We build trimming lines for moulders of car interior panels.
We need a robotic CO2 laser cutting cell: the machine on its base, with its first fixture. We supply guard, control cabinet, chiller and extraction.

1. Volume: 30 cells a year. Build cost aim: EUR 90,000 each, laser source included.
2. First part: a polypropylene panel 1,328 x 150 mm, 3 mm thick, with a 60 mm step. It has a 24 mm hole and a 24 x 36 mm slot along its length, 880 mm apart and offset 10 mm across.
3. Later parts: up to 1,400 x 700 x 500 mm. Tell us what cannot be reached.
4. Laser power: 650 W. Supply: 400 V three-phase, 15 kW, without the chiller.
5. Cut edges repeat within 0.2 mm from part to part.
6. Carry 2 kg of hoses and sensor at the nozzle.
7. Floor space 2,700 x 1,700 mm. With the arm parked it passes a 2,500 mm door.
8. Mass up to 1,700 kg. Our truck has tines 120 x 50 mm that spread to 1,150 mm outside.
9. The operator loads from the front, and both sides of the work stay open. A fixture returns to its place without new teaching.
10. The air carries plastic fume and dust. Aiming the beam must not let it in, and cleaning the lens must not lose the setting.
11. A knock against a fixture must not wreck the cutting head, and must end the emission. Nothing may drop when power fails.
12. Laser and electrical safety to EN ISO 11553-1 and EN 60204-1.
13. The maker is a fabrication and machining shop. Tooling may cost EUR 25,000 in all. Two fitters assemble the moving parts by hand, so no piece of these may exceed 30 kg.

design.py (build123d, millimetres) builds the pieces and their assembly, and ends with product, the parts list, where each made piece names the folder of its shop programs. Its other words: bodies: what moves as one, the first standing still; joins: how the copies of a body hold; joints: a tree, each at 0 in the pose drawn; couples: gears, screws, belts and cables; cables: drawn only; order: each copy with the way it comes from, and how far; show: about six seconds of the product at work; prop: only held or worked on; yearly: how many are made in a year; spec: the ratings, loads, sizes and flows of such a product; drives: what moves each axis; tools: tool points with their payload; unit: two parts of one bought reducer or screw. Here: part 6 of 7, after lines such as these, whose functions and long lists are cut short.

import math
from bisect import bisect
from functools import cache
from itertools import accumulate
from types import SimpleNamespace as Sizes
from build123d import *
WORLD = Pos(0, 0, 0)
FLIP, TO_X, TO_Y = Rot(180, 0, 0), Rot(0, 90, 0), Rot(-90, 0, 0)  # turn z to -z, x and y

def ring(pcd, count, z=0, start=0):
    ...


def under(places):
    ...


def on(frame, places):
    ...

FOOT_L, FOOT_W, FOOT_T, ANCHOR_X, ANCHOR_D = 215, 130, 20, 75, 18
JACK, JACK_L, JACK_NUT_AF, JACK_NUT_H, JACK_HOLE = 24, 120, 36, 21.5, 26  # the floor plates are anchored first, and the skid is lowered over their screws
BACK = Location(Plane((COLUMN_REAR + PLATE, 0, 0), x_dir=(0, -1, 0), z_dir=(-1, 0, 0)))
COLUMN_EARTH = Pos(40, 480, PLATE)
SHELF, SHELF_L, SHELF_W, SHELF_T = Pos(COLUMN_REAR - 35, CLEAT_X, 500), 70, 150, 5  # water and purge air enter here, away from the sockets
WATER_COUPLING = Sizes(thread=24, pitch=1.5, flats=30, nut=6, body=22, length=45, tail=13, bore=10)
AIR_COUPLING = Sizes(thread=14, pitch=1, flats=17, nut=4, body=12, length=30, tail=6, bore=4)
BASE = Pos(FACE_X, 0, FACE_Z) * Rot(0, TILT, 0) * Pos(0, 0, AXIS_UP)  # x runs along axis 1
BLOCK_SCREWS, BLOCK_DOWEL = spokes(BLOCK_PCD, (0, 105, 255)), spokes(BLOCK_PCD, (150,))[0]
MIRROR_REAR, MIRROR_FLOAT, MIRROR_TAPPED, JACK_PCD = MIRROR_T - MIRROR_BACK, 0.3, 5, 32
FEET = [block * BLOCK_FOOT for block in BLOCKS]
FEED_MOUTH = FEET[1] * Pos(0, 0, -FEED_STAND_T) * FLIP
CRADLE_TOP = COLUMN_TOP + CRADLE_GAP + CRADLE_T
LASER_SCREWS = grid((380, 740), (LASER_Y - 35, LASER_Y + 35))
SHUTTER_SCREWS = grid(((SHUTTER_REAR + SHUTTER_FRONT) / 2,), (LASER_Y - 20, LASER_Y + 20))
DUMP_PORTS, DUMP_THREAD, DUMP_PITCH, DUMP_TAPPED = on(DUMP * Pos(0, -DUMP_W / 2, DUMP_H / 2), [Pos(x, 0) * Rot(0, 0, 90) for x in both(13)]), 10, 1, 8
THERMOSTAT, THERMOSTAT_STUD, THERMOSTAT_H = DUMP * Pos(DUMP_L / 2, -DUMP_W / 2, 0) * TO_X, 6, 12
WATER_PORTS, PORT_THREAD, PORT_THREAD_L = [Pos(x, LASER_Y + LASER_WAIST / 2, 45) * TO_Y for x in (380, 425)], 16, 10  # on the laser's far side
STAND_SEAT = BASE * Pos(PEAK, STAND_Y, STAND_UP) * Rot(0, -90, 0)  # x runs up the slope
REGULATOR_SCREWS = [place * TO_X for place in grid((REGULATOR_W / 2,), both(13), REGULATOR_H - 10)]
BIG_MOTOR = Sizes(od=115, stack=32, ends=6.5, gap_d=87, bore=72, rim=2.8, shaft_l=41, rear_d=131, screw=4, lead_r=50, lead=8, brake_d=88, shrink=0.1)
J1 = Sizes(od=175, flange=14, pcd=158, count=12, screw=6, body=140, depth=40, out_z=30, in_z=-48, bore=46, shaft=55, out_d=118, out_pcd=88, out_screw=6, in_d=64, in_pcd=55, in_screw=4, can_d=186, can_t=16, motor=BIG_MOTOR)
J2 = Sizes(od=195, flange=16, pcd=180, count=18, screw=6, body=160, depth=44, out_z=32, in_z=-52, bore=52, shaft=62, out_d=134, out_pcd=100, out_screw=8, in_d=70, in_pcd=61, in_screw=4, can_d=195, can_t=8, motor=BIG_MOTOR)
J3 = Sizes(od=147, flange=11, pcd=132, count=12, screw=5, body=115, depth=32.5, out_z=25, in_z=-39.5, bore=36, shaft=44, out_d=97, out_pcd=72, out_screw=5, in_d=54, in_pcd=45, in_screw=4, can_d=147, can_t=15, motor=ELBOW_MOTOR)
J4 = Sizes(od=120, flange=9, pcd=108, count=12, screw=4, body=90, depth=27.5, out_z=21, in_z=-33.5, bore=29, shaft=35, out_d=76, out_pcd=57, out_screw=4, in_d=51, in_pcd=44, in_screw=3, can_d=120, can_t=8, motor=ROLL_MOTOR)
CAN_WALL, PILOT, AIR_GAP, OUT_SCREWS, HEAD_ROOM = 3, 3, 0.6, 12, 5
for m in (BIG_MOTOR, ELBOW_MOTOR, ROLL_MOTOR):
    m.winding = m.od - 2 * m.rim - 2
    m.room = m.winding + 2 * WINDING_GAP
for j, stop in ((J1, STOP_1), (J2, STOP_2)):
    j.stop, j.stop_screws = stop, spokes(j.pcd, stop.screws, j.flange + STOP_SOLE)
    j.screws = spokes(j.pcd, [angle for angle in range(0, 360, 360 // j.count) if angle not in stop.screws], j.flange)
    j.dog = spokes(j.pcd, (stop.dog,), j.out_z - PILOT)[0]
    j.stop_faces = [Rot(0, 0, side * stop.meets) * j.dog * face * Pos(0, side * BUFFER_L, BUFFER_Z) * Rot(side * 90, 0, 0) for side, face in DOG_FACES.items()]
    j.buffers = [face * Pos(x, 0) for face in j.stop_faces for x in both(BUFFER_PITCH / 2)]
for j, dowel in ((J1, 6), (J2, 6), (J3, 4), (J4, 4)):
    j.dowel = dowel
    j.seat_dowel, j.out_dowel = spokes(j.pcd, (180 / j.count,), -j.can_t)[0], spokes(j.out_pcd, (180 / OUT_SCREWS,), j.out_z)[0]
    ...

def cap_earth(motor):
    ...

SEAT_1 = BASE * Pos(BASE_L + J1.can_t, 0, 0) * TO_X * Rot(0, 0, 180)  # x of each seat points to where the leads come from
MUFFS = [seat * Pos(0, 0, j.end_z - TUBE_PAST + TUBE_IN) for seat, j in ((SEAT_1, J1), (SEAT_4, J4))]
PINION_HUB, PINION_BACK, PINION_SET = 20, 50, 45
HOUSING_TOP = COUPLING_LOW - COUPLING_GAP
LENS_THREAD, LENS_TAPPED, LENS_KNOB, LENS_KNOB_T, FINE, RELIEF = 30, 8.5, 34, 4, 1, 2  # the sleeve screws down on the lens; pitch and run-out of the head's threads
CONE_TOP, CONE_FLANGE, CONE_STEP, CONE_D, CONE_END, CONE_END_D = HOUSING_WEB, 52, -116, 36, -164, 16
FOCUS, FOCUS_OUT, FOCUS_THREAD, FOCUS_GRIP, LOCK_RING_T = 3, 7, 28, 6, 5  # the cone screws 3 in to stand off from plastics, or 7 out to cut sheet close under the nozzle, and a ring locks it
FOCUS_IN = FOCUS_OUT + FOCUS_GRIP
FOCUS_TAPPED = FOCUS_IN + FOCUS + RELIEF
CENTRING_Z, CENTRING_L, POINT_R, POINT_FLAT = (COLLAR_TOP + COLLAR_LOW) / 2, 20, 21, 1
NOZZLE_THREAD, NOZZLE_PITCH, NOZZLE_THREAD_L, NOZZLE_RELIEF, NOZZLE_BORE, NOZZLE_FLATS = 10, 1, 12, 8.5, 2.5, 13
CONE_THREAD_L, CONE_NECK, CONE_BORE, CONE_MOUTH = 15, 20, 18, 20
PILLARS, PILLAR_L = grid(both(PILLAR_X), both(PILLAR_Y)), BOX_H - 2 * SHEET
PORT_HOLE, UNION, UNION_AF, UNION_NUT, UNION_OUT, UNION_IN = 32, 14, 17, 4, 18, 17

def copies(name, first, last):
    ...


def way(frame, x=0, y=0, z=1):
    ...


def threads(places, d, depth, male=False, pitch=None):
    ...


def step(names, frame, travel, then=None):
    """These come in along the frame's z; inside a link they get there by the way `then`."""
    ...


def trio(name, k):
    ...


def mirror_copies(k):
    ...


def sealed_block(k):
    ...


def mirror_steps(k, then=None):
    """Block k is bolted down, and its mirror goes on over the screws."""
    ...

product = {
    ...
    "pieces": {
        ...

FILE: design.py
        "Rear deck": {"folder": "rear_deck", "material": "mild steel S235", "finish": "#2457a6 paint"},
        "Front deck": {"folder": "front_deck", "material": "mild steel S235", "finish": "#2457a6 paint"},
        "Fixture strip": {"folder": "fixture_strip", "material": "mild steel S235", "finish": "grey steel"},
        "Column pad": {"folder": "column_pad", "material": "mild steel S235", "finish": "#2457a6 paint"},
        "Floor plate": {"folder": "floor_plate", "material": "mild steel S235", "finish": "#1c2f63 paint", "threads": threads([Pos(0, 0, FOOT_T)], JACK, FOOT_T)},
        "Jack screw": {"bought": "ROD M24x120", "finish": "blackened steel"},
        "Jack nut": {"bought": "ISO4032 M24", "finish": "zinc steel"},
        "Column flange": {"folder": "column_flange", "material": "mild steel S235", "finish": "#e8eaec paint"},
        "Column side": {"folder": "column_side", "material": "mild steel S235", "finish": "#e8eaec paint"},
        "Column front": {"folder": "column_front", "material": "mild steel S235", "finish": "#e8eaec paint"},
        "Column back": {"folder": "column_back", "material": "mild steel S235", "finish": "#e8eaec paint"},
        "Column rib": {"folder": "column_rib", "material": "mild steel S235", "finish": "#e8eaec paint"},
        "Column top": {"folder": "column_top", "material": "mild steel S235", "finish": "#e8eaec paint"},
        "Column bevel": {"folder": "column_bevel", "material": "mild steel S235", "finish": "#e8eaec paint"},
        "Lifting lug": {"folder": "lifting_lug", "material": "mild steel S235", "finish": "#e8eaec paint"},
        "Bracket cheek": {"folder": "bracket_cheek", "material": "mild steel S235", "finish": "#e8eaec paint"},
        "Bracket face": {"folder": "bracket_face", "material": "mild steel S235", "finish": "#e8eaec paint"},
        "Bracket strut": {"folder": "bracket_strut", "material": "mild steel S235", "finish": "#e8eaec paint"},
        "Bracket belly": {"folder": "bracket_belly", "material": "mild steel S235", "finish": "#e8eaec paint"},
        "Bracket roof": {"folder": "bracket_roof", "material": "mild steel S235", "finish": "#e8eaec paint"},
        "Bracket back": {"folder": "bracket_back", "material": "mild steel S235", "finish": "#e8eaec paint"},
        "Wing end": {"folder": "wing_end", "material": "mild steel S235", "finish": "#e8eaec paint"},
        "Wing plate": {"folder": "wing_plate", "material": "mild steel S235", "finish": "#e8eaec paint"},
        "Coupling shelf": {"folder": "coupling_shelf", "material": "mild steel S235", "finish": "#e8eaec paint"},
        "Column screw": {"bought": "ISO4762 M16x45", "finish": "#e8eaec paint"},
        "Service door": {"folder": "service_door", "material": "mild steel S235", "finish": "#e8eaec paint"},
        "Door screw": {"bought": "ISO4762 M6x12", "finish": "zinc steel"},
        "Harness plug": {"bought": "modular heavy-duty connector size 16B, keyed, with hood and earth; narrow modules with 20 power contacts 500 V 16 A, 60 signal contacts, 3 air lines", "material": "aluminium", "finish": "#c9cbcb paint", "grams": 450},
        "Inlet socket": {"bought": "power and signal inlet socket, modular heavy-duty size 16B in a surface housing, keyed, with earth; 20 power contacts 500 V 16 A, 60 signal contacts, 3 air lines", "material": "aluminium", "finish": "#c9cbcb paint", "grams": 480},
        "Laser socket": {"bought": "mains inlet socket, heavy-duty size 16B in a surface housing, keyed, with earth; three phases 400 V 16 A, 12 signal contacts", "material": "aluminium", "finish": "#c9cbcb paint", "grams": 480},
        "Inlet screw": {"bought": "ISO4762 M4x12", "finish": "zinc steel"},
        "Earth terminal": {"bought": "bare ring terminal 2.5 mm2, M4", "material": "copper, tinned", "finish": "tin", "grams": 1.2},
        "Toothed washer": {"bought": "toothed lock washer DIN 6798 A, for M4", "material": "spring steel", "finish": "zinc steel", "grams": 0.2},
        "Earth screw": {"bought": "ISO4762 M4x8", "finish": "zinc steel"},
        "Cable cleat": {"folder": "cable_cleat", "material": "PA12", "finish": "black plastic"},
        "Hose cleat": {"folder": "hose_cleat", "material": "PA12", "finish": "black plastic"},
        "Cleat washer": {"bought": "ISO7089 M6", "finish": "zinc steel"},
        "Cleat screw": {"bought": "ISO4762 M6x60", "finish": "zinc steel"},
        "Mirror block": {"folder": "mirror_block", "material": "aluminium 6061-T6", "finish": "black anodised"},
        "Lip seal": {"bought": "rotary lip seal 28x35x4, without spring, for dry running", "material": "rubber", "finish": "black rubber", "grams": 3},
        "Block dowel": {"bought": "ISO2338 4x16", "finish": "bright steel"},
        "Mirror plate": {"folder": "mirror_plate", "material": "aluminium 6061-T6", "finish": "black anodised"},
        "Mirror": {"bought": "copper laser mirror 38.1 x 8, tapped M3 in its back, coated for 10.6 um, 99.5 %", "material": "copper", "finish": "copper", "grams": 81, "threads": threads([Pos(0, 0, MIRROR_REAR)], 3, MIRROR_TAPPED)},
        "Mirror seal": {"bought": "ORING 38x1.5"},
        "Mirror spring": {"bought": "stack of five disc springs 8 x 3.2 x 0.3 in series, 2.75 free, 70 N at 2.2", "material": "spring steel", "finish": "blackened steel", "grams": 0.5},
        "Mirror stud": {"bought": "ISO4762 M3x8", "finish": "blackened steel"},
        "Laser cradle": {"folder": "laser_cradle", "material": "mild steel S235", "finish": "blackened steel"},
        "Laser": {"bought": "sealed CO2 slab laser, 650 W, water-cooled", "material": "aluminium", "finish": "#e6dcc0 paint", "grams": 24000, "threads": threads(under(LASER_SCREWS), 8, 16) + threads(WATER_PORTS, PORT_THREAD, PORT_THREAD_L + 3, pitch=1.5)},
        "Laser end": {"bought": "sealed CO2 slab laser, 650 W, water-cooled", "material": "aluminium", "finish": "black paint", "grams": 1000},
        "Shutter": {"bought": "safety shutter 24 V, spring-closed, aperture 25, with two position switches, pilot diode and water-cooled beam dump for 1 kW", "material": "aluminium", "finish": "black paint", "grams": 1400,
                    "threads": threads(under(SHUTTER_SCREWS), 8, 16) + threads(on(Pos(0, 0, -CRADLE_TOP) * FEET[0], BLOCK_SCREWS), 4, 12.5)
                    + threads(on(Pos(0, 0, -CRADLE_TOP), DUMP_PORTS), DUMP_THREAD, DUMP_TAPPED + 2, pitch=DUMP_PITCH) + threads([Pos(0, 0, -CRADLE_TOP) * THERMOSTAT], 4, THERMOSTAT_STUD + 2)},
        "Dump elbow": {"bought": "push-in elbow M10x1, 8 mm tube, swivelling, for water, 10 bar", "material": "stainless steel", "finish": "bright steel", "grams": 28, "threads": threads([WORLD], DUMP_THREAD, DUMP_TAPPED, male=True, pitch=DUMP_PITCH)},
        "Dump thermostat": {"bought": "bimetal thermostat on an M4 stud, opens at 60 C, 24 V, with lead", "material": "brass", "finish": "nickel", "grams": 8, "threads": threads([WORLD], 4, THERMOSTAT_STUD, male=True)},
        "Shutter seal": {"bought": "ORING 26x2"},
        "Feed stand": {"folder": "feed_stand", "material": "aluminium 6061-T6", "finish": "black anodised"},
        "Cradle spacer": {"folder": "cradle_spacer", "material": "free-cutting steel 11SMnPb30", "finish": "zinc steel"},
        "Laser screw": {"bought": "ISO4762 M8x25", "finish": "blackened steel"},
        "Link tube": {"folder": "link_tube", "material": "aluminium 6061-T6", "finish": "black anodised"},
        "Mirror screw": {"bought": "ISO4762 M3x12", "finish": "blackened steel"},
        "Mirror jack": {"bought": "fine adjuster of 0.1 a turn, with a flat tip, in a bronze bush 5 x 6", "material": "stainless steel", "finish": "bright steel", "grams": 1},
        "Cradle washer": {"bought": "ISO7089 M10", "finish": "blackened steel"},
        "Cradle screw": {"bought": "ISO4762 M10x40", "finish": "blackened steel"},
        "Tube bush": {"folder": "tube_bush", "material": "aluminium 6061-T6", "finish": "black anodised"},
        "Feed tube": {"folder": "feed_tube", "material": "aluminium 6061-T6", "finish": "black anodised"},
        "Seal muff": {"folder": "seal_muff", "material": "aluminium 6061-T6", "finish": "black anodised"},
        "Muff guide": {"folder": "muff_guide", "material": "aluminium 6061-T6", "finish": "black anodised"},
        "Muff guide screw": {"bought": "ISO4762 M3x35", "finish": "blackened steel"},
        "Block screw": {"bought": "ISO4762 M4x16", "finish": "blackened steel"},
        "Regulator stand": {"folder": "regulator_stand", "material": "PA12", "finish": "black plastic"},
        "Purge regulator": {"bought": "precision air regulator, 0.05 to 2 bar, push-in ports for 8 and 4 mm tube", "material": "aluminium", "finish": "black paint", "grams": 260, "threads": threads(REGULATOR_SCREWS, 5, 10)},
        "Regulator screw": {"bought": "ISO4762 M5x16", "finish": "zinc steel"},
        "Stand screw": {"bought": "ISO4762 M5x20", "finish": "zinc steel"},
        "Rotor bearing outer": {"bought": "thin section bearing 35 x 47 x 7, radial, sealed", "material": "bearing steel", "finish": "bright steel", "grams": 17},
        "Rotor bearing inner": {"bought": "thin section bearing 35 x 47 x 7, radial, sealed", "material": "bearing steel", "finish": "bright steel", "grams": 12},
        "Conduit socket": {"folder": "conduit_socket", "material": "PA12", "finish": "black plastic"},
        "Base dowel": {"bought": "ISO2338 10x30", "finish": "bright steel"},
        "Long dowel 6": {"bought": "ISO2338 6x30", "finish": "bright steel"},
        "Short dowel 6": {"bought": "ISO2338 6x16", "finish": "bright steel"},
        "Long dowel 4": {"bought": "ISO2338 4x30", "finish": "bright steel"},
        "Short dowel 4": {"bought": "ISO2338 4x16", "finish": "bright steel"},
        "Diamond pin 6": {"bought": "diamond locating pin 6 x 16, hardened", "material": "steel", "finish": "bright steel", "grams": 3},
        "Diamond pin 4": {"bought": "diamond locating pin 4 x 16, hardened", "material": "steel", "finish": "bright steel", "grams": 1.4},
        "Arm base": {"folder": "arm_base", "material": "aluminium A356", "finish": "#2b2c30 paint"},
        "Base screw": {"bought": "ISO4762 M12x40", "finish": "blackened steel"},
        "Reducer 1 housing": {"bought": "hollow-shaft strain wave reducer with output bearing and pilots, size 40, 100 to 1, 265 N m, bore 46", "material": "alloy steel", "finish": "grey steel", "grams": 5236},
        "Reducer 1 output": {"bought": "hollow-shaft strain wave reducer with output bearing and pilots, size 40, 100 to 1, 265 N m, bore 46", "material": "bearing steel", "finish": "bright steel", "grams": 1540, "threads": threads(ring(J1.out_pcd, OUT_SCREWS, J1.out_z), J1.out_screw, 2 * J1.out_screw)},
        "Reducer 1 input": {"bought": "hollow-shaft strain wave reducer with output bearing and pilots, size 40, 100 to 1, 265 N m, bore 46", "material": "alloy steel", "finish": "bright steel", "grams": 660, "threads": threads(under(ring(J1.in_pcd, 6, J1.in_z)), J1.in_screw, 5)},
        "Rotor shaft 1": {"folder": "rotor_shaft_1", "material": "steel C45", "finish": "bright steel"},
        "Motor can 1": {"folder": "motor_can_1", "material": "aluminium 6061-T6", "finish": "black anodised"},
        "Big stator": {"bought": "frameless torque motor 115 x 32, bore 72, 5.5 N m, 325 V 7 A, 3400 rpm", "material": "laminated steel and copper", "finish": "copper", "grams": 1090},
        "Big rotor": {"bought": "frameless torque motor 115 x 32, bore 72, 5.5 N m, 325 V 7 A, 3400 rpm", "material": "steel ring with neodymium magnets", "finish": "nickel", "grams": 455},
        "Big rear cap": {"folder": "big_rear_cap", "material": "aluminium 6061-T6", "finish": "black anodised"},
        "Big brake body": {"bought": "hollow spring-applied brake 7 N m, 24 V 12 W, bore 35, 88 x 16", "material": "steel", "finish": "zinc steel", "grams": 430},
        "Big brake disc": {"bought": "hollow spring-applied brake 7 N m, 24 V 12 W, bore 35, 88 x 16", "material": "steel hub with linings", "finish": "grey steel", "grams": 80},
        "Big encoder reader": {"bought": "multi-turn absolute ring encoder, 20 bit, BiSS-C, 5 V, bore 35, 88 x 7", "material": "aluminium", "finish": "black anodised", "grams": 60},
        "Big encoder ring": {"bought": "multi-turn absolute ring encoder, 20 bit, BiSS-C, 5 V, bore 35, 88 x 7", "material": "steel", "finish": "black steel", "grams": 40},
        "Big rotor screw": {"bought": "ISO4762 M4x45", "finish": "blackened steel"},
        "Cap screw M4": {"bought": "ISO4762 M4x16", "finish": "blackened steel"},
        "Brake screw": {"bought": "ISO4762 M3x25", "finish": "blackened steel"},
        "Reducer screw 1": {"bought": "ISO4762 M6x40", "finish": "blackened steel"},
        "Stop block 1": {"folder": "stop_block_1", "material": "alloy steel 42CrMo4", "finish": "blackened steel"},
        "Stop block 2": {"folder": "stop_block_2", "material": "alloy steel 42CrMo4", "finish": "blackened steel"},
        "Stop buffer": {"folder": "stop_buffer", "material": "structural steel S355", "finish": "blackened steel"},
        "Stop screw 1": {"bought": "ISO10642 M6x45", "finish": "blackened steel"},
        "Stop dog": {"folder": "stop_dog", "material": "alloy steel 42CrMo4", "finish": "blackened steel"},
        "Dog screw": {"bought": "ISO4762 M5x8", "finish": "blackened steel"},
        "Base lid": {"folder": "base_lid", "material": "aluminium 5052-H32", "finish": "#2b2c30 paint"},
        "Lid screw": {"bought": "ISO4762 M4x10", "finish": "zinc steel"},
        "Rating plate": {"folder": "rating_plate", "material": "aluminium 5052-H32", "finish": "black anodised"},
        "Rating screw": {"bought": "ISO4762 M3x8", "finish": "zinc steel"},
        "Shoulder": {"folder": "shoulder", "material": "aluminium A356", "finish": "#2b2c30 paint"},
        "Shoulder flange": {"folder": "shoulder_flange", "material": "aluminium 6061-T6", "finish": "#2b2c30 paint"},
        "Shoulder flange screw": {"bought": "ISO4762 M6x20", "finish": "blackened steel"},
        "Shoulder tube": {"folder": "shoulder_tube", "material": "aluminium 6061-T6", "finish": "black anodised"},
        "Shoulder post": {"folder": "shoulder_post", "material": "aluminium 6061-T6", "finish": "black anodised"},
        "Output screw 1": {"bought": "ISO4762 M6x35", "finish": "blackened steel"},
        "Reducer 2 housing": {"bought": "hollow-shaft strain wave reducer with output bearing and pilots, size 45, 100 to 1, 353 N m, bore 52", "material": "alloy steel", "finish": "grey steel", "grams": 6800},
        "Reducer 2 output": {"bought": "hollow-shaft strain wave reducer with output bearing and pilots, size 45, 100 to 1, 353 N m, bore 52", "material": "bearing steel", "finish": "bright steel", "grams": 2000, "threads": threads(ring(J2.out_pcd, OUT_SCREWS, J2.out_z), J2.out_screw, 2 * J2.out_screw)},
        "Reducer 2 input": {"bought": "hollow-shaft strain wave reducer with output bearing and pilots, size 45, 100 to 1, 353 N m, bore 52", "material": "alloy steel", "finish": "bright steel", "grams": 860, "threads": threads(under(ring(J2.in_pcd, 6, J2.in_z)), J2.in_screw, 5)},
        "Rotor shaft 2": {"folder": "rotor_shaft_2", "material": "steel C45", "finish": "bright steel"},
        "Motor can 2": {"folder": "motor_can_2", "material": "aluminium 6061-T6", "finish": "black anodised"},
        "Reducer screw 2": {"bought": "ISO4762 M6x35", "finish": "blackened steel"},
        "Stop screw 2": {"bought": "ISO10642 M6x40", "finish": "blackened steel"},
        "Shoulder hatch": {"folder": "shoulder_hatch", "material": "aluminium A356", "finish": "#2b2c30 paint"},
        "Hatch screw": {"bought": "ISO4762 M4x16", "finish": "zinc steel"},
        "Conduit guide": {"folder": "conduit_guide", "material": "PA12", "finish": "#3a3b3d plastic"},
        "Guide screw": {"bought": "ISO4762 M5x16", "finish": "blackened steel"},
        "Upper arm": {"folder": "upper_arm", "material": "aluminium A356", "finish": "#2b2c30 paint"},
        "Hub tube": {"folder": "hub_tube", "material": "aluminium 6061-T6", "finish": "black anodised"},
        "Output screw 2": {"bought": "ISO4762 M8x25", "finish": "blackened steel"},
        "Forearm": {"folder": "forearm", "material": "aluminium A356", "finish": "#2b2c30 paint"},
        "Reducer 4 housing": {"bought": "hollow-shaft strain wave reducer with output bearing and pilots, size 25 with wide flanges, 50 to 1, 39 N m, bore 29", "material": "alloy steel", "finish": "grey steel", "grams": 1480},
        "Reducer 4 output": {"bought": "hollow-shaft strain wave reducer with output bearing and pilots, size 25 with wide flanges, 50 to 1, 39 N m, bore 29", "material": "bearing steel", "finish": "bright steel", "grams": 420, "threads": threads(ring(J4.out_pcd, OUT_SCREWS, J4.out_z), J4.out_screw, 2 * J4.out_screw)},
        "Reducer 4 input": {"bought": "hollow-shaft strain wave reducer with output bearing and pilots, size 25 with wide flanges, 50 to 1, 39 N m, bore 29", "material": "alloy steel", "finish": "bright steel", "grams": 220, "threads": threads(under(ring(J4.in_pcd, 6, J4.in_z)), J4.in_screw, 5)},
        "Rotor shaft 4": {"folder": "rotor_shaft_4", "material": "steel C45", "finish": "bright steel"},
        "Motor can 4": {"folder": "motor_can_4", "material": "aluminium 6061-T6", "finish": "black anodised"},
        "Roll stator": {"bought": "frameless torque motor 85 x 13, bore 51, 1.4 N m, 325 V 1.9 A, 3400 rpm", "material": "laminated steel and copper", "finish": "copper", "grams": 335},
        "Roll rotor": {"bought": "frameless torque motor 85 x 13, bore 51, 1.4 N m, 325 V 1.9 A, 3400 rpm", "material": "steel ring with neodymium magnets", "finish": "nickel", "grams": 120},
        "Roll rear cap": {"folder": "roll_rear_cap", "material": "aluminium 6061-T6", "finish": "black anodised"},
        "Small brake body": {"bought": "hollow spring-applied brake 3 N m, 24 V 8 W, bore 35, 66 x 16", "material": "steel", "finish": "zinc steel", "grams": 200},
        "Small brake disc": {"bought": "hollow spring-applied brake 3 N m, 24 V 8 W, bore 35, 66 x 16", "material": "steel hub with linings", "finish": "grey steel", "grams": 55},
        "Small encoder reader": {"bought": "multi-turn absolute ring encoder, 20 bit, BiSS-C, 5 V, bore 35, 66 x 7", "material": "aluminium", "finish": "black anodised", "grams": 25},
        "Small encoder ring": {"bought": "multi-turn absolute ring encoder, 20 bit, BiSS-C, 5 V, bore 35, 66 x 7", "material": "steel", "finish": "black steel", "grams": 40},
        "Roll rotor screw": {"bought": "ISO4762 M3x25", "finish": "blackened steel"},
        "Cap screw M3": {"bought": "ISO4762 M3x16", "finish": "blackened steel"},
        "Reducer screw 4": {"bought": "ISO4762 M4x25", "finish": "blackened steel"},
        "Socket screw": {"bought": "ISO4762 M4x16", "finish": "blackened steel"},
        "Elbow": {"folder": "elbow", "material": "aluminium A356", "finish": "#2b2c30 paint"},
        "Elbow flange": {"folder": "elbow_flange", "material": "aluminium 6061-T6", "finish": "#2b2c30 paint"},
        "Elbow flange screw": {"bought": "ISO4762 M5x16", "finish": "blackened steel"},
        "Elbow tube": {"folder": "elbow_tube", "material": "aluminium 6061-T6", "finish": "black anodised"},
        "Elbow post": {"folder": "elbow_post", "material": "aluminium 6061-T6", "finish": "black anodised"},
        "Output screw 4": {"bought": "ISO4762 M4x30", "finish": "blackened steel"},
        "Reducer 3 housing": {"bought": "hollow-shaft strain wave reducer with output bearing and pilots, size 32, 80 to 1, 118 N m, bore 36", "material": "alloy steel", "finish": "grey steel", "grams": 3060},
        "Reducer 3 output": {"bought": "hollow-shaft strain wave reducer with output bearing and pilots, size 32, 80 to 1, 118 N m, bore 36", "material": "bearing steel", "finish": "bright steel", "grams": 900, "threads": threads(ring(J3.out_pcd, OUT_SCREWS, J3.out_z), J3.out_screw, 2 * J3.out_screw)},
        "Reducer 3 input": {"bought": "hollow-shaft strain wave reducer with output bearing and pilots, size 32, 80 to 1, 118 N m, bore 36", "material": "alloy steel", "finish": "bright steel", "grams": 400, "threads": threads(under(ring(J3.in_pcd, 6, J3.in_z)), J3.in_screw, 5)},
        "Rotor shaft 3": {"folder": "rotor_shaft_3", "material": "steel C45", "finish": "bright steel"},
        "Motor can 3": {"folder": "motor_can_3", "material": "aluminium 6061-T6", "finish": "black anodised"},
        "Elbow stator": {"bought": "frameless torque motor 100 x 15, bore 62, 2.4 N m, 325 V 3.2 A, 3400 rpm", "material": "laminated steel and copper", "finish": "copper", "grams": 520},
        "Elbow rotor": {"bought": "frameless torque motor 100 x 15, bore 62, 2.4 N m, 325 V 3.2 A, 3400 rpm", "material": "steel ring with neodymium magnets", "finish": "nickel", "grams": 190},
        "Elbow rear cap": {"folder": "elbow_rear_cap", "material": "aluminium 6061-T6", "finish": "black anodised"},
        "Elbow rotor screw": {"bought": "ISO4762 M4x30", "finish": "blackened steel"},
        "Reducer screw 3": {"bought": "ISO4762 M5x35", "finish": "blackened steel"},
        "Output screw 3": {"bought": "ISO4762 M5x16", "finish": "blackened steel"},
        "Arm tube": {"folder": "arm_tube", "material": "aluminium 6061-T6", "finish": "black anodised"},
        "Arm cover": {"folder": "arm_cover", "material": "aluminium 5052-H32", "finish": "#2b2c30 paint"},
        "Cover dowel": {"bought": "ISO2338 6x16", "finish": "bright steel"},
        "Cover screw": {"bought": "ISO4762 M5x16", "finish": "blackened steel"},
        "Mirror lid": {"folder": "mirror_lid", "material": "aluminium 5052-H32", "finish": "#2b2c30 paint"},
        "Mirror lid screw": {"bought": "ISO4762 M3x6", "finish": "blackened steel"},
        "Conduit clamp": {"folder": "conduit_clamp", "material": "PA12", "finish": "black plastic"},
        "Clamp screw": {"bought": "ISO4762 M4x12", "finish": "blackened steel"},
        "Clamp jaw": {"folder": "clamp_jaw", "material": "PA12", "finish": "black plastic"},
        "Jaw screw": {"bought": "ISO4762 M4x40", "finish": "blackened steel"},
        "Jaw nut": {"bought": "ISO4032 M4", "finish": "blackened steel"},
        "Hub clamp": {"folder": "hub_clamp", "material": "PA12", "finish": "black plastic"},
        "Elbow hatch": {"folder": "elbow_hatch", "material": "PA12", "finish": "#2b2c30 paint"},
        "Wrist housing": {"folder": "wrist_housing", "material": "aluminium 6061-T6", "finish": "clear anodised aluminium"},
        "Bearing carrier": {"folder": "bearing_carrier", "material": "aluminium 6061-T6", "finish": "clear anodised aluminium"},
        "Swing bearing outer": {"bought": "crossed roller bearing 40 x 65 x 10, sealed", "material": "bearing steel", "finish": "bright steel", "grams": 85},
        "Swing bearing inner": {"bought": "crossed roller bearing 40 x 65 x 10, sealed", "material": "bearing steel", "finish": "bright steel", "grams": 65},
        "Bearing retainer": {"folder": "bearing_retainer", "material": "aluminium 6061-T6", "finish": "black anodised"},
        "Retainer screw": {"bought": "ISO4762 M3x12", "finish": "zinc steel"},
        "Head block": {"folder": "head_block", "material": "aluminium 6061-T6", "finish": "black anodised"},
        "Spindle": {"folder": "spindle", "material": "steel C45", "finish": "blackened steel"},
        "Crown shim": {"bought": "shim ring DIN 988 40x50x0.5, picked to suit", "material": "spring steel", "finish": "bright steel", "grams": 2.8},
        "Crown gear": {"bought": "straight bevel gear module 1.25, 60 teeth, hardened and ground, bore 25, finished with spigot and bolt holes", "material": "steel", "finish": "grey steel", "grams": 230},
        "Swing tube": {"folder": "swing_tube", "material": "aluminium 6061-T6", "finish": "black anodised"},
        "Crown screw": {"bought": "ISO4762 M3x25", "finish": "blackened steel"},
        "Carrier screw": {"bought": "ISO4762 M3x12", "finish": "zinc steel"},
        "Swing servo": {"bought": "AC servo motor 100 W 230 V with brake and absolute encoder, on a strain wave gearhead 30 to 1", "material": "aluminium", "finish": "black paint", "grams": 760},

        "Swing servo shaft": {"bought": "AC servo motor 100 W 230 V with brake and absolute encoder, on a strain wave gearhead 30 to 1", "material": "steel", "finish": "bright steel", "grams": 18},
        "Bevel pinion": {"bought": "straight bevel pinion module 1.25, 20 teeth, hardened and ground, bore 8", "material": "steel", "finish": "grey steel", "grams": 45, "threads": threads([Pos(PINION_HUB / 2, 0, PINION_SET) * TO_X], 4, 6)},
        "Pinion screw": {"bought": "ISO4026 M4x6", "finish": "blackened steel"},
        "Servo shim": {"bought": "peelable shim ring 30x42x0.5, in layers of 0.025", "material": "stainless steel", "finish": "bright steel", "grams": 2.7},
        "Servo screw": {"bought": "ISO4762 M3x12", "finish": "blackened steel"},
        "Forearm tube": {"folder": "forearm_tube", "material": "aluminium 6061-T6", "finish": "black anodised"},
        "Wrist cap": {"folder": "wrist_cap", "material": "aluminium 6061-T6", "finish": "clear anodised aluminium"},
        "Wrist cap screw": {"bought": "ISO4762 M3x16", "finish": "zinc steel"},
        "Quill dowel": {"bought": "ISO2338 4x12", "finish": "bright steel"},
        "Mirror quill": {"folder": "mirror_quill", "material": "aluminium 6061-T6", "finish": "clear anodised aluminium"},
        "Quill seal": {"bought": "ORING 41x2"},
        "Quill screw": {"bought": "ISO4762 M3x14", "finish": "zinc steel"},
        "Wrist screw": {"bought": "ISO4762 M5x12", "finish": "zinc steel"},
        "Grease plug": {"bought": "ISO4026 M6x6", "finish": "zinc steel"},
        "Coupling plate": {"folder": "coupling_plate", "material": "alloy steel 42CrMo4", "finish": "blackened steel"},
        "Coupling screw": {"bought": "ISO4762 M3x12", "finish": "blackened steel"},
        "Lens housing": {"folder": "lens_housing", "material": "aluminium 6061-T6", "finish": "black anodised", "threads": threads([Pos(0, 0, HOUSING_TOP)], LENS_THREAD, LENS_TAPPED, pitch=FINE)},
        "Coupling ball": {"bought": "BALL 6", "finish": "bright steel"},
        "Coupling magnet": {"bought": "MAGNET 15x8", "finish": "nickel"},
        "Crash switch": {"bought": "inductive proximity switch 4 x 10, flush, 24 V, with lead", "material": "stainless steel", "finish": "bright steel", "grams": 0.8},
        "Switch hub": {"bought": "potted sensor hub, three inputs in series, 24 V, with a keyed plug", "material": "PBT", "finish": "#c9cbcb plastic", "grams": 6},
        "Switch hub screw": {"bought": "ISO4762 M3x12", "finish": "zinc steel"},
        "Hose saddle": {"folder": "hose_saddle", "material": "PA12", "finish": "black plastic"},
        "Saddle screw": {"bought": "ISO4762 M3x16", "finish": "zinc steel"},
        "Lens seal": {"bought": "ORING 24x2"},
        "Lens": {"bought": "zinc selenide lens 27.9, focal length 127", "material": "zinc selenide", "finish": "#e0a030 glass", "grams": 10},
        "Lens sleeve": {"folder": "lens_sleeve", "material": "aluminium 6061-T6", "finish": "black anodised", "threads": threads([Pos(0, 0, HOUSING_TOP - RELIEF)], LENS_THREAD, LENS_TAPPED - RELIEF - 1.5 * FINE, male=True, pitch=FINE)},
        "Cone seal": {"bought": "ORING 26x2"},
        "Centring collar": {"folder": "centring_collar", "material": "aluminium 6061-T6", "finish": "clear anodised aluminium"},
        "Cone holder": {"folder": "cone_holder", "material": "aluminium 6061-T6", "finish": "black anodised", "threads": threads([Pos(0, 0, CONE_STEP) * FLIP], FOCUS_THREAD, FOCUS_TAPPED, pitch=FINE)},
        "Lock ring": {"folder": "lock_ring", "material": "aluminium 6061-T6", "finish": "black anodised", "threads": threads([Pos(0, 0, CONE_STEP)], FOCUS_THREAD, LOCK_RING_T, pitch=FINE)},
        "Gland seal": {"bought": "ORING 21x1.5"},
        "Nozzle cone": {"folder": "nozzle_cone", "material": "aluminium 6061-T6", "finish": "black anodised", "threads": [{"male": False, "d": NOZZLE_THREAD, "pitch": NOZZLE_PITCH, "from": [0, 0, CONE_END], "to": [0, 0, CONE_END + CONE_THREAD_L]}, *threads([Pos(0, 0, CONE_STEP + FOCUS_IN)], FOCUS_THREAD, FOCUS_IN + LOCK_RING_T + FOCUS - RELIEF, male=True, pitch=FINE)]},
        "Nozzle": {"folder": "nozzle", "material": "copper", "finish": "copper", "threads": [{"male": True, "d": NOZZLE_THREAD, "pitch": NOZZLE_PITCH, "from": [0, 0, NOZZLE_THREAD_L], "to": [0, 0, 2]}]},
        "Centring screw": {"bought": "cone point set screw ISO 4027, M4 x 20", "material": "steel", "finish": "zinc steel", "grams": 1.5, "threads": threads([WORLD], 4, CENTRING_L - 1.5, male=True)},
        "Push-in fitting": {"bought": "push-in fitting M5, 6 mm tube, 10 bar", "material": "brass", "finish": "nickel", "grams": 5, "threads": threads([WORLD], 5, 4, male=True)},
        "Clinch nut M5": {"bought": "CLINCH M5", "finish": "zinc steel"},
        "Clinch nut M4": {"bought": "CLINCH M4", "finish": "zinc steel"},
        "Box strap": {"folder": "box_strap", "material": "steel DC01", "finish": "#e9e4d2 paint"},
        "Strap screw": {"bought": "ISO4762 M6x12", "finish": "blackened steel"},
        "Box tray": {"folder": "box_tray", "material": "mild steel S235", "finish": "#2b2c30 paint"},
        "Board standoff": {"bought": "STANDOFF M3x12", "finish": "zinc steel"},
        "Grommet": {"bought": "push-in rubber grommet 25x19x2", "material": "rubber", "finish": "black rubber", "grams": 3},
        "Box pillar": {"bought": "hexagon pillar M5 x 152, male-female", "material": "steel", "finish": "zinc steel", "grams": 72, "threads": threads([WORLD], 5, 7, male=True) + threads([Pos(0, 0, PILLAR_L)], 5, 12.5)},
        "Brake board": {"folder": "brake_board", "material": "FR4", "finish": "green"},
        "Board screw": {"bought": "ISO4762 M3x6", "finish": "zinc steel"},
        "Terminal block": {"bought": "plug-in terminal block with keyed power and signal plugs for five axes, 500 V 20 A", "material": "PA66", "finish": "green plastic", "grams": 110},
        "Terminal screw": {"bought": "ISO4762 M4x10", "finish": "zinc steel"},
        "Lead plug": {"bought": "keyed hybrid in-line connector pair M15, for motor, brake and encoder, 630 V 20 A", "material": "brass", "finish": "nickel", "grams": 45},
        "Box screw": {"bought": "ISO4762 M4x12", "finish": "blackened steel"},
        "Large angle socket": {"folder": "large_angle_socket", "material": "PA12", "finish": "black plastic"},
        "Box hood": {"folder": "box_hood", "material": "steel DC01", "finish": "#2b2c30 paint"},
        "Box lid": {"folder": "box_lid", "material": "steel DC01", "finish": "#2b2c30 paint"},
        "Box lid screw": {"bought": "ISO4762 M4x8", "finish": "blackened steel"},
        "Bulkhead union": {"bought": "push-in bulkhead union M14x1, 6 to 4 mm tube, 10 bar", "material": "brass", "finish": "nickel", "grams": 22, "threads": [{"male": True, "d": UNION, "pitch": 1, "from": [0, 0, 0], "to": [0, 0, 5 - UNION_IN]}]},
        "Union nut": {"bought": "hex lock nut M14x1, 17 across flats, 4 high", "material": "brass", "finish": "nickel", "grams": 3, "threads": [{"male": False, "d": UNION, "pitch": 1, "from": [0, 0, UNION_NUT], "to": [0, 0, 0]}]},
        "Hood screw": {"bought": "ISO4762 M5x10", "finish": "blackened steel"},
        "Small angle socket": {"folder": "small_angle_socket", "material": "PA12", "finish": "black plastic"},
        "Harness screw": {"bought": "ISO4762 M4x10", "finish": "zinc steel"},
        "Water coupling": {"bought": "self-sealing bulkhead quick coupling M24x1.5 with hose tail 13, 10 bar", "material": "stainless steel", "finish": "bright steel", "grams": 150, "threads": threads([WORLD], WATER_COUPLING.thread, SHELF_T + 2 * WATER_COUPLING.nut, male=True, pitch=WATER_COUPLING.pitch)},
        "Water nut": {"bought": "hex lock nut M24x1.5, 30 across flats, 6 high", "material": "stainless steel", "finish": "bright steel", "grams": 15, "threads": threads([FLIP], WATER_COUPLING.thread, WATER_COUPLING.nut, pitch=WATER_COUPLING.pitch)},
        "Air coupling": {"bought": "bulkhead quick coupling M14x1 with hose tail 6, 10 bar", "material": "brass", "finish": "nickel", "grams": 40, "threads": threads([WORLD], AIR_COUPLING.thread, SHELF_T + 2 * AIR_COUPLING.nut, male=True, pitch=AIR_COUPLING.pitch)},
        "Hose nipple": {"bought": "swivelling hose nipple M16x1.5 with sealing face, tail 13, and a push-in branch for 8 mm tube", "material": "stainless steel", "finish": "bright steel", "grams": 80, "threads": threads([WORLD], PORT_THREAD, PORT_THREAD_L, male=True, pitch=1.5)},
        "Fixture base": {"folder": "fixture_base", "material": "mild steel S235", "finish": "#141416 paint"},
        "Fixture web": {"folder": "fixture_web", "material": "mild steel S235", "finish": "#141416 paint"},
        "End station": {"folder": "end_station", "material": "mild steel S235", "finish": "#141416 paint"},
        "High station": {"folder": "high_station", "material": "mild steel S235", "finish": "#141416 paint"},
        "Wide station": {"folder": "wide_station", "material": "mild steel S235", "finish": "#141416 paint"},
        "Pin ledge": {"folder": "pin_ledge", "material": "mild steel S235", "finish": "#141416 paint"},
        "Locating pin": {"folder": "locating_pin", "material": "steel C45", "finish": "blackened steel"},
        "Fixture dowel": {"bought": "ISO2338 10x20", "finish": "bright steel"},
        "Diamond pin": {"bought": "diamond locating pin 10 x 20, hardened", "material": "steel", "finish": "bright steel", "grams": 11},
        "Fixture screw": {"bought": "ISO4762 M10x16", "finish": "blackened steel"},
        "Workpiece": {"bought": "moulded car trim panel", "material": "PP", "finish": "#3c3e41 plastic", "grams": 700, "prop": True},
    },
    "bodies": {
        "frame": ["Column flange-1"],
        "shoulder": [
            "Reducer 1 output-1", "Shoulder-1", "Shoulder flange-1", *copies("Shoulder flange screw", 1, 8), "Shoulder tube-1", "Shoulder post-1", *copies("Output screw 1", 1, 12),
            "Long dowel 6-2", "Long dowel 6-3", "Short dowel 6-1", "Lead plug-1",
            "Stop dog-1", *copies("Dog screw", 1, 2), "Stop block 2-1", *copies("Stop buffer", 5, 8), *copies("Stop screw 2", 1, 5),
            "Mirror block-3", "Lip seal-3", *mirror_copies(3), "Reducer 2 housing-1",
            "Motor can 2-1", "Big stator-2", "Big rear cap-2", "Rotor bearing outer-2", "Big brake body-2", "Big encoder reader-2", *copies("Cap screw M4", 7, 12),
            "Toothed washer-3", "Earth terminal-3", "Earth screw-3", *copies("Brake screw", 4, 6), *copies("Reducer screw 2", 1, 13), "Shoulder hatch-1",
            *copies("Hatch screw", 1, 3), "Conduit guide-1", "Guide screw-1", "Guide screw-2",
        ],
        "rotor 1": [
            "Reducer 1 input-1", "Rotor shaft 1-1", "Big rotor-1", "Rotor bearing inner-1", "Big brake disc-1", "Big encoder ring-1", *copies("Big rotor screw", 1, 6),
        ],
        "upper arm": [
            "Reducer 2 output-1", "Upper arm-1", "Hub tube-1", "Hub tube-2", *copies("Output screw 2", 1, 12), "Reducer 3 output-1", *copies("Output screw 3", 1, 12),
            *copies("Diamond pin 6", 1, 2), "Diamond pin 4-1", "Stop dog-2", *copies("Dog screw", 3, 4),
            "Mirror block-4", "Lip seal-4", *mirror_copies(4), "Arm tube-1", "Mirror block-5", "Lip seal-5", *mirror_copies(5),
            "Arm cover-1", "Cover dowel-1", *copies("Cover screw", 1, 16), *copies("Mirror lid", 1, 2), *copies("Mirror lid screw", 1, 8),
            *copies("Conduit clamp", 1, 2), *copies("Clamp jaw", 1, 2), *copies("Jaw screw", 1, 4), *copies("Jaw nut", 1, 4), "Hub clamp-1", *copies("Clamp screw", 1, 6),
        ],
        "rotor 2": [
            "Reducer 2 input-1", "Rotor shaft 2-1", "Big rotor-2", "Rotor bearing inner-2", "Big brake disc-2", "Big encoder ring-2", *copies("Big rotor screw", 7, 12),
        ],
        "forearm": [
            "Forearm-1", "Reducer 4 housing-1", "Motor can 4-1", "Roll stator-1", "Roll rear cap-1", "Rotor bearing outer-3", "Small brake body-1",
            "Small encoder reader-1", *copies("Cap screw M3", 1, 6), "Toothed washer-4", "Earth terminal-4", "Earth screw-4",
            *copies("Reducer screw 4", 1, 12), "Conduit socket-1", "Socket screw-1", "Socket screw-2", "Conduit socket-2", "Socket screw-3", "Socket screw-4",
            "Conduit socket-3", "Socket screw-5", "Socket screw-6", "Wrist housing-1", "Bearing carrier-1", "Swing bearing outer-1", "Bearing retainer-1",
            *copies("Retainer screw", 1, 8), *copies("Carrier screw", 1, 4), "Swing servo-1", "Servo shim-1", *copies("Servo screw", 1, 4), "Quill dowel-1", "Mirror quill-1",
            "Mirror-8", "Mirror stud-8", *copies("Mirror spring", 8, 11), *trio("Quill screw", 1), *trio("Mirror jack", 8), "Quill seal-1", "Lip seal-7",
            "Forearm tube-1", "Seal muff-2", "Lip seal-10", "Muff guide-1", *trio("Muff guide screw", 1), "Wrist cap-1",
            *copies("Wrist cap screw", 1, 4), *copies("Wrist screw", 1, 4), "Grease plug-1", "Long dowel 4-2", "Lead plug-3", "Lead plug-4",
        ],
        "elbow": [
            "Reducer 4 output-1", "Elbow-1", "Elbow flange-1", *copies("Elbow flange screw", 1, 8), "Elbow tube-1", "Elbow post-1", *copies("Output screw 4", 1, 12),
            "Long dowel 4-1", "Long dowel 4-3", "Short dowel 4-1", "Lead plug-2", "Mirror block-6", "Lip seal-6", *mirror_copies(6), "Reducer 3 housing-1", "Motor can 3-1",
            "Elbow stator-1", "Elbow rear cap-1", "Rotor bearing outer-4", "Small brake body-2", "Small encoder reader-2", *copies("Cap screw M4", 13, 18),
            "Toothed washer-5", "Earth terminal-5", "Earth screw-5", *copies("Brake screw", 7, 9), *copies("Reducer screw 3", 1, 12), "Elbow hatch-1",
            *copies("Hatch screw", 4, 6),
        ],
        "rotor 4": [
            "Reducer 4 input-1", "Rotor shaft 4-1", "Roll rotor-1", "Rotor bearing inner-3", "Small brake disc-1", "Small encoder ring-1",
            *copies("Roll rotor screw", 1, 6),
        ],
        "rotor 3": [
            "Reducer 3 input-1", "Rotor shaft 3-1", "Elbow rotor-1", "Rotor bearing inner-4", "Small brake disc-2", "Small encoder ring-2",
            *copies("Elbow rotor screw", 1, 6),
        ],
        "head": [
            "Swing bearing inner-1", "Spindle-1", "Crown shim-1", "Crown gear-1", "Swing tube-1", *copies("Crown screw", 1, 6), "Head block-1", *mirror_copies(7),
            "Coupling plate-1", *copies("Coupling screw", 1, 3), "Lens housing-1", *copies("Coupling ball", 1, 3), *copies("Coupling magnet", 1, 6), *trio("Crash switch", 1),
            "Switch hub-1", *copies("Switch hub screw", 1, 2), "Hose saddle-1", *copies("Saddle screw", 1, 2),
            "Lens seal-1", "Lens-1", "Lens sleeve-1", "Cone seal-1", "Centring collar-1", "Cone holder-1", "Lock ring-1", "Gland seal-1", "Nozzle cone-1", "Nozzle-1",
            *copies("Centring screw", 1, 3), "Push-in fitting-1",
        ],
        "pinion": [
            "Swing servo shaft-1", "Bevel pinion-1", "Pinion screw-1",
        ],
    },
    # glue is retaining compound in a round seat, thread locker on the jack screws, and epoxy at drawn tubes, tube bush and the parts of the breakaway
    # The screws that draw on disc springs are set to height in thread locker
    "joins": [
        ["Jack screw-1", "Floor plate-1", "glue"], ["Jack screw-2", "Floor plate-2", "glue"], ["Jack screw-3", "Floor plate-3", "glue"],
        ["Jack screw-4", "Floor plate-4", "glue"], ["Side rail-1", "Cross tube-1", "weld"], ["Side rail-1", "Cross tube-2", "weld"],
        ["Side rail-1", "Cross tube-3", "weld"], ["Side rail-1", "Rear deck-1", "weld"], ["Opposite rail-1", "Cross tube-1", "weld"], ["Opposite rail-1", "Cross tube-2", "weld"],
        ["Opposite rail-1", "Cross tube-3", "weld"], ["Opposite rail-1", "Rear deck-1", "weld"], ["Column beam-1", "Cross tube-1", "weld"],
        ["Column beam-1", "Cross tube-2", "weld"], ["Column beam-2", "Cross tube-1", "weld"], ["Column beam-2", "Cross tube-2", "weld"],
        ["Front deck-1", "Cross tube-2", "weld"], ["Front deck-1", "Cross tube-3", "weld"], ["Rear deck-1", "Column beam-1", "weld"],
        ["Rear deck-1", "Column beam-2", "weld"], ["Rear deck-1", "Cross tube-1", "weld"], ["Column pad-1", "Rear deck-1", "weld"], ["Side rail-1", "Rail cap-1", "weld"],
        ["Side rail-1", "Rail cap-3", "weld"], ["Side rail-1", "Foot pad-1", "weld"], ["Side rail-1", "Foot pad-3", "weld"], ["Side rail-1", "Foot pad-5", "weld"],
        ["Side rail-1", "Fixture strip-1", "weld"], ["Opposite rail-1", "Rail cap-2", "weld"], ["Opposite rail-1", "Rail cap-4", "weld"], ["Opposite rail-1", "Foot pad-2", "weld"],
        ["Opposite rail-1", "Foot pad-4", "weld"], ["Opposite rail-1", "Foot pad-6", "weld"], ["Opposite rail-1", "Fixture strip-2", "weld"],
        ["Column flange-1", "Column side-1", "weld"], ["Column flange-1", "Column side-2", "weld"], ["Column flange-1", "Column front-1", "weld"],
        ["Column flange-1", "Column back-1", "weld"], ["Column side-1", "Column front-1", "weld"], ["Column side-1", "Column back-1", "weld"],
        ["Column side-1", "Column top-1", "weld"], ["Column side-1", "Column bevel-1", "weld"], ["Column side-2", "Column front-1", "weld"],
        ["Column side-2", "Column back-1", "weld"], ["Column side-2", "Column top-1", "weld"], ["Column side-2", "Column bevel-1", "weld"],
        ["Column rib-1", "Column front-1", "weld"], ["Column rib-1", "Column side-1", "weld"], ["Column rib-2", "Column front-1", "weld"],
        ["Column rib-2", "Column side-1", "weld"], ["Column rib-3", "Column front-1", "weld"], ["Column rib-3", "Column side-1", "weld"],
        ["Bracket cheek-1", "Column front-1", "weld"], ["Bracket cheek-1", "Bracket face-1", "weld"], ["Bracket cheek-1", "Bracket strut-1", "weld"],
        ["Bracket cheek-1", "Bracket belly-1", "weld"], ["Bracket cheek-1", "Bracket roof-1", "weld"], ["Bracket cheek-1", "Bracket back-1", "weld"],
        ["Bracket cheek-2", "Column front-1", "weld"], ["Bracket cheek-2", "Bracket face-1", "weld"], ["Bracket cheek-2", "Bracket strut-1", "weld"],
        ["Bracket cheek-2", "Bracket belly-1", "weld"], ["Bracket cheek-2", "Bracket roof-1", "weld"], ["Bracket cheek-2", "Bracket back-1", "weld"],
        ["Column side-1", "Lifting lug-1", "weld"], ["Column side-1", "Lifting lug-2", "weld"], ["Wing end-1", "Bracket cheek-1", "weld"],
        ["Wing end-1", "Wing plate-1", "weld"], ["Wing end-3", "Bracket cheek-1", "weld"], ["Wing end-3", "Wing plate-1", "weld"],
        ["Column side-2", "Lifting lug-3", "weld"], ["Column side-2", "Lifting lug-4", "weld"], ["Wing end-2", "Bracket cheek-2", "weld"],
        ["Wing end-2", "Wing plate-2", "weld"], ["Wing end-4", "Bracket cheek-2", "weld"], ["Wing end-4", "Wing plate-2", "weld"], ["Feed tube-1", "Tube bush-1", "glue"],
        ["Tube bush-1", "Bracket face-1", "glue"], ["Base dowel-1", "Bracket face-1", "press"], ["Base dowel-2", "Bracket face-1", "press"],
        ["Big stator-1", "Motor can 1-1", "press"], ["Big rotor-1", "Rotor shaft 1-1", "glue"], ["Big brake disc-1", "Rotor shaft 1-1", "glue"],
        ["Big encoder ring-1", "Rotor shaft 1-1", "glue"], ["Rotor bearing inner-1", "Rotor shaft 1-1", "press"], ["Rotor bearing outer-1", "Big rear cap-1", "glue"],
        ["Shoulder tube-1", "Shoulder flange-1", "glue"], ["Big stator-2", "Motor can 2-1", "press"], ["Big rotor-2", "Rotor shaft 2-1", "glue"],
        ["Big brake disc-2", "Rotor shaft 2-1", "glue"], ["Big encoder ring-2", "Rotor shaft 2-1", "glue"], ["Rotor bearing inner-2", "Rotor shaft 2-1", "press"],
        ["Rotor bearing outer-2", "Big rear cap-2", "glue"], ["Roll stator-1", "Motor can 4-1", "press"], ["Roll rotor-1", "Rotor shaft 4-1", "glue"],
        ["Small brake disc-1", "Rotor shaft 4-1", "glue"], ["Small encoder ring-1", "Rotor shaft 4-1", "glue"], ["Rotor bearing inner-3", "Rotor shaft 4-1", "press"],
        ["Rotor bearing outer-3", "Roll rear cap-1", "glue"], ["Elbow tube-1", "Elbow flange-1", "glue"], ["Elbow stator-1", "Motor can 3-1", "press"],
        ["Elbow rotor-1", "Rotor shaft 3-1", "glue"], ["Small brake disc-2", "Rotor shaft 3-1", "glue"], ["Small encoder ring-2", "Rotor shaft 3-1", "glue"],
        ["Rotor bearing inner-4", "Rotor shaft 3-1", "press"], ["Rotor bearing outer-4", "Elbow rear cap-1", "glue"], ["Swing bearing inner-1", "Spindle-1", "press"],
        ["Bevel pinion-1", "Swing servo shaft-1", "glue"], ["Forearm tube-1", "Wrist housing-1", "glue"], ["Box strap-1", "Clinch nut M5-1", "press"],
        ["Box strap-1", "Clinch nut M5-2", "press"], ["Box strap-2", "Clinch nut M5-3", "press"], ["Box strap-2", "Clinch nut M5-4", "press"],
        ["Box tray-1", "Board standoff-1", "press"], ["Box tray-1", "Board standoff-2", "press"], ["Box tray-1", "Board standoff-3", "press"],
        ["Box tray-1", "Board standoff-4", "press"], ["Fixture base-1", "Fixture web-1", "weld"], ["Fixture base-1", "Fixture web-2", "weld"],
        ["Fixture base-1", "End station-1", "weld"], ["Fixture base-1", "High station-1", "weld"], ["Fixture base-1", "Wide station-1", "weld"],
        ["Fixture base-1", "Wide station-2", "weld"], ["Fixture base-1", "Wide station-3", "weld"], ["Fixture base-1", "Wide station-4", "weld"],
        ["Fixture base-1", "Wide station-5", "weld"], ["Workpiece-1", "End station-1", "rests"], ["Workpiece-1", "High station-1", "rests"],
        ["Workpiece-1", "Wide station-1", "rests"], ["Workpiece-1", "Wide station-2", "rests"], ["Workpiece-1", "Wide station-3", "rests"],
        ["Workpiece-1", "Wide station-4", "rests"], ["Workpiece-1", "Wide station-5", "rests"], ["Column back-1", "Coupling shelf-1", "weld"],
        ["Pin ledge-1", "Wide station-1", "weld"], ["Pin ledge-2", "Wide station-4", "weld"], ["Locating pin-1", "Pin ledge-1", "press"],
        ["Locating pin-2", "Pin ledge-2", "press"], ["Fixture dowel-1", "Fixture strip-1", "press"], ["Diamond pin-1", "Fixture strip-2", "press"],
        ["Link tube-1", "Feed stand-1", "glue"], ["Seal muff-1", "Feed tube-1", "glue"], ["Seal muff-2", "Forearm tube-1", "glue"],
        ["Forearm tube-1", "Wrist cap-1", "glue"], ["Lip seal-7", "Wrist cap-1", "press"], ["Lip seal-8", "Feed stand-1", "press"],
        ["Lip seal-9", "Seal muff-1", "press"], ["Lip seal-10", "Seal muff-2", "press"], ["Quill dowel-1", "Wrist cap-1", "press"],
        ["Long dowel 6-1", "Arm base-1", "press"], ["Long dowel 6-2", "Shoulder-1", "press"], ["Long dowel 6-3", "Shoulder flange-1", "press"],
        ["Long dowel 4-1", "Elbow-1", "press"], ["Long dowel 4-2", "Forearm-1", "press"], ["Long dowel 4-3", "Elbow flange-1", "press"],
        ["Short dowel 6-1", "Shoulder flange-1", "press"], ["Diamond pin 6-1", "Upper arm-1", "press"], ["Short dowel 4-1", "Elbow flange-1", "press"],
        ["Diamond pin 4-1", "Upper arm-1", "press"], ["Cover dowel-1", "Upper arm-1", "press"], ["Diamond pin 6-2", "Upper arm-1", "press"],
        *([buffer, f"Stop block {k}-1", "glue"] for k in (1, 2) for buffer in copies("Stop buffer", 4 * k - 3, 4 * k)),
        *([jack, f"Mirror plate-{k}" if k < 8 else "Mirror quill-1", "glue"] for k in range(1, 9) for jack in trio("Mirror jack", k)),
        *([f"Lip seal-{k}", f"Mirror block-{k}", "press"] for k in range(1, 7)),
        ["Block dowel-1", "Shutter-1", "glue"], *([f"Block dowel-{k}", f"{seat}-1", "press"] for k, seat in enumerate(("Feed stand", "Shoulder post", "Upper arm", "Upper arm", "Elbow post", "Spindle"), 2)),
        *([copy, "Lens housing-1", "glue"] for copy in copies("Coupling ball", 1, 3) + copies("Coupling magnet", 1, 6) + trio("Crash switch", 1)),
        *([magnet, "Coupling plate-1", "magnet"] for magnet in copies("Coupling magnet", 1, 6)),
        *(["Box tray-1", nut, "press"] for nut in copies("Clinch nut M4", 1, 7)), *(["Box hood-1", nut, "press"] for nut in copies("Clinch nut M4", 8, 17)),
    ],
    "order": [
        {"put": [*copies("Floor plate", 1, 4)]},  # anchored to the floor while they lie open
        {"put": [*copies("Jack screw", 1, 4)], "from": [0, 0, 1], "travel": 30},
        {"put": [*copies("Jack nut", 5, 8)], "from": [0, 0, 1], "travel": 100},
        {"group": "skid", "steps": [
            {"put": ["Cross tube-1"]},
            {"put": ["Column beam-1", "Column beam-2"], "from": [1, 0, 0], "travel": 50},
            {"put": ["Cross tube-2"], "from": [1, 0, 0], "travel": 50},
            {"put": ["Side rail-1"], "from": [0, -1, 0], "travel": 50},
            {"put": ["Cross tube-3"], "from": [0, 1, 0], "travel": 50},
            {"put": ["Opposite rail-1"], "from": [0, 1, 0], "travel": 50},
            {"put": ["Rail cap-1", "Rail cap-2"], "from": [-1, 0, 0], "travel": 20},
            {"put": ["Rail cap-3", "Rail cap-4"], "from": [1, 0, 0], "travel": 20},
            {"put": [*copies("Foot pad", 1, 6)], "from": [0, 0, -1], "travel": 30},
            {"put": ["Rear deck-1"], "from": [0, 0, 1], "travel": 30},
            {"put": ["Front deck-1"], "from": [0, 0, 1], "travel": 30},
            {"put": ["Fixture strip-1", "Fixture strip-2"], "from": [0, 0, 1], "travel": 30},
            {"put": ["Column pad-1"], "from": [0, 0, 1], "travel": 30},
        ]},
        {"put": ["@skid"], "from": [0, 0, 1], "travel": 80},
        {"put": ["Jack nut-1", "Jack nut-3"], "path": [[0, 0, 45], [0, -100, 0]]},
        {"put": ["Jack nut-2", "Jack nut-4"], "path": [[0, 0, 45], [0, 100, 0]]},
        {"put": ["Fixture dowel-1", "Diamond pin-1"], "from": [0, 0, 1], "travel": 25},
        {"group": "column", "steps": [
            {"put": ["Column flange-1"]},
            {"put": ["Column front-1"], "from": [0, 0, 1], "travel": 30},
            {"put": ["Column side-1"], "from": [0, -1, 0], "travel": 30},
            {"put": [*copies("Column rib", 1, 3)], "from": [0, 1, 0], "travel": 40},
            {"put": ["Column back-1"], "from": [-1, 0, 0], "travel": 30},
            {"put": ["Column side-2"], "from": [0, 1, 0], "travel": 30},
            {"put": ["Column top-1"], "from": [0, 0, 1], "travel": 30},
            {"put": ["Column bevel-1"], "from": [0, 0, 1], "travel": 40},
            {"put": ["Lifting lug-1", "Lifting lug-2"], "from": [0, -1, 0], "travel": 30},
            {"put": ["Lifting lug-3", "Lifting lug-4"], "from": [0, 1, 0], "travel": 30},
            {"put": ["Bracket cheek-1", "Bracket cheek-2"], "from": [1, 0, 0], "travel": 300},
            {"put": ["Bracket strut-1"], "from": [0, 0, -1], "travel": 200},
            {"put": ["Bracket belly-1"], "from": [0, 0, -1], "travel": 40},
            {"put": ["Bracket back-1"], "from": way(BASE), "travel": 150},
            {"put": ["Bracket roof-1"], "from": way(BASE), "travel": 30},
            {"put": ["Bracket face-1"], "from": way(BASE, 1, 0, 0), "travel": 30},
            {"put": ["Wing end-1", "Wing end-2"], "from": [0, 0, -1], "travel": 30},
            {"put": ["Wing plate-1", "Wing plate-2"], "from": [0, 0, 1], "travel": 340},
            {"put": ["Wing end-3", "Wing end-4"], "from": [0, 0, 1], "travel": 30},
            {"put": ["Coupling shelf-1"], "from": [-1, 0, 0], "travel": 30},
        ]},
        {"put": ["@column"], "from": [0, 0, 1], "travel": 60},
        {"put": [*copies("Column screw", 1, 6)], "path": [[0, 0, 70], [-200, 0, 0]]},
        {"put": [*copies("Column screw", 15, 20)], "path": [[0, 0, 70], [200, 0, 0]]},
        {"put": ["Column screw-7", "Column screw-9", "Column screw-11", "Column screw-13"], "path": [[0, 0, 70], [0, -200, 0]]},
        {"put": ["Column screw-8", "Column screw-10", "Column screw-12", "Column screw-14"], "path": [[0, 0, 70], [0, 200, 0]]},
        {"put": ["Service door-1"], "from": [-1, 0, 0], "travel": 20},
        {"put": [*copies("Door screw", 1, 6)], "from": [-1, 0, 0], "travel": 20},
        {"put": ["Inlet socket-1", "Laser socket-1"], "from": [-1, 0, 0], "travel": 20},
        {"put": [*copies("Inlet screw", 1, 8)], "from": [-1, 0, 0], "travel": 20},
        {"put": ["Toothed washer-1"], "from": way(BACK * COLUMN_EARTH), "travel": 8},
        {"put": ["Earth terminal-1"], "from": way(BACK * COLUMN_EARTH), "travel": 8},
        {"put": ["Earth screw-1"], "from": way(BACK * COLUMN_EARTH), "travel": 12},
        {"put": ["Cable cleat-1", "Cable cleat-2", "Hose cleat-1", "Hose cleat-2"], "from": [-1, 0, 0], "travel": 10},
        {"put": ["Cable cleat-3", "Cable cleat-4", "Hose cleat-3", "Hose cleat-4"], "from": [-1, 0, 0], "travel": 20},
        {"put": [*copies("Cleat washer", 1, 8)], "from": [-1, 0, 0], "travel": 10},
        {"put": [*copies("Cleat screw", 1, 8)], "from": [-1, 0, 0], "travel": 70},
        {"put": ["Water coupling-1", "Water coupling-2", "Air coupling-1"], "from": [0, 0, 1], "travel": 50},
        {"put": ["Water nut-1", "Water nut-2", "Union nut-4"], "from": [0, 0, -1], "travel": 50},
        {"put": [*copies("Cradle spacer", 1, 3)], "from": [0, 0, 1], "travel": 20},
        {"group": "laser", "steps": [
            {"put": ["Laser cradle-1"]},
            {"put": ["Laser-1", "Laser end-1", "Laser end-2"], "from": [0, 0, 1], "travel": 20},
            {"put": ["Hose nipple-1", "Hose nipple-2"], "from": [0, 1, 0], "travel": 20},
            {"group": "shutter", "steps": [
                {"put": ["Shutter-1"]},
                {"put": ["Shutter seal-1"], "from": [-1, 0, 0], "travel": 5},
                step(copies("Dump elbow", 1, 2), WORLD, 15),
                step(["Dump thermostat-1"], THERMOSTAT, 10),
            ]},
            {"put": ["@shutter"], "from": [1, 0, 0], "travel": 130},
            {"put": [*copies("Laser screw", 1, 6)], "from": [0, 0, -1], "travel": 30},
            step(["Block dowel-1"], FEET[0], 25),
            sealed_block(1),
            step(["@block 1"], FEET[0], 20),
            *mirror_steps(1),
            {"put": ["Link tube-2"], "from": [0, 1, 0], "travel": 20},
            {"group": "feed stand", "steps": [
                {"put": ["Feed stand-1"]},
                step(["Lip seal-8"], FEED_MOUTH, 10),
                step(["Link tube-1", "Block dowel-2"], FEET[1], 25),
                sealed_block(2),
                step(["@block 2"], FEET[1], 20),
                *mirror_steps(2),
            ]},
            {"put": ["@feed stand"], "from": [0, 1, 0], "travel": 90},
            {"put": ["Laser screw-7", "Laser screw-8"], "from": [0, 0, -1], "travel": 30},
        ]},
        {"put": ["@laser"], "from": [0, 0, 1], "travel": 150},
        {"put": [*copies("Cradle washer", 1, 3)], "from": [0, 0, 1], "travel": 10},
        {"put": [*copies("Cradle screw", 1, 3)], "from": [0, 0, 1], "travel": 45},
        {"put": ["Tube bush-1"], "from": way(BASE, 1, 0, 0), "travel": 30},
        {"group": "feed tube", "steps": [{"put": ["Feed tube-1"]}, step(["Seal muff-1"], MUFFS[0], 25), step(["Lip seal-9"], MUFFS[0], 10)]},
        {"put": ["@feed tube"], "from": way(BASE, 1, 0, 0), "travel": 540},
        {"group": "regulator", "steps": [
            {"put": ["Regulator stand-1"]},
            {"put": ["Purge regulator-1"], "from": [-1, 0, 0], "travel": 15},
            {"put": ["Regulator screw-1", "Regulator screw-2"], "from": [1, 0, 0], "travel": 20},
        ]},
        {"put": ["@regulator"], "from": way(STAND_SEAT), "travel": 25},
        {"put": ["Stand screw-1", "Stand screw-2"], "from": way(STAND_SEAT), "travel": 24},
        {"put": ["Base dowel-1", "Base dowel-2"], "from": way(BASE, 1, 0, 0), "travel": 30},
        {"put": ["Arm base-1"], "from": way(BASE, 1, 0, 0), "travel": 90},
        {"put": [*copies("Base screw", 1, 4)], "from": way(BASE, 1, 0, 0), "travel": 45},
        step(["Long dowel 6-1"], SEAT_1, 15),
        {"group": "cartridge 1", "steps": [
            {"put": ["Reducer 1 housing-1", "Reducer 1 output-1", "Reducer 1 input-1"]},
            {"group": "rotor 1", "steps": [
                {"put": ["Rotor shaft 1-1"]},
                {"put": ["Big rotor-1"], "from": way(SEAT_1, 0, 0, -1), "travel": 90},
            ]},
            {"put": ["@rotor 1"], "from": way(SEAT_1, 0, 0, -1), "travel": 10},
            {"put": [*copies("Big rotor screw", 1, 6)], "from": way(SEAT_1, 0, 0, -1), "travel": 90},
            {"group": "stator 1", "steps": [
                {"put": ["Motor can 1-1"]},
                {"put": ["Big stator-1"], "from": way(SEAT_1), "travel": 110},
            ]},
            {"put": ["@stator 1"], "from": way(SEAT_1, 0, 0, -1), "travel": 140},
            {"group": "rear cap 1", "steps": [
                {"put": ["Big rear cap-1"]},
                {"put": ["Rotor bearing outer-1", "Rotor bearing inner-1"], "from": way(SEAT_1), "travel": 15},
            ]},
            {"put": ["@rear cap 1"], "from": way(SEAT_1, 0, 0, -1), "travel": 40},
            {"put": [*copies("Cap screw M4", 1, 6)], "from": way(SEAT_1, 0, 0, -1), "travel": 25},
            {"put": ["Toothed washer-2"], "from": way(SEAT_1 * Pos(0, 0, J1.cap_z) * cap_earth(BIG_MOTOR)), "travel": 8},
            {"put": ["Earth terminal-2"], "from": way(SEAT_1 * Pos(0, 0, J1.cap_z) * cap_earth(BIG_MOTOR)), "travel": 8},
            {"put": ["Earth screw-2"], "from": way(SEAT_1 * Pos(0, 0, J1.cap_z) * cap_earth(BIG_MOTOR)), "travel": 12},
            {"put": ["Big brake body-1", "Big brake disc-1"], "from": way(SEAT_1, 0, 0, -1), "travel": 30},
            {"put": ["Big encoder reader-1", "Big encoder ring-1"], "from": way(SEAT_1, 0, 0, -1), "travel": 15},
            {"put": [*copies("Brake screw", 1, 3)], "from": way(SEAT_1, 0, 0, -1), "travel": 35},
        ]},
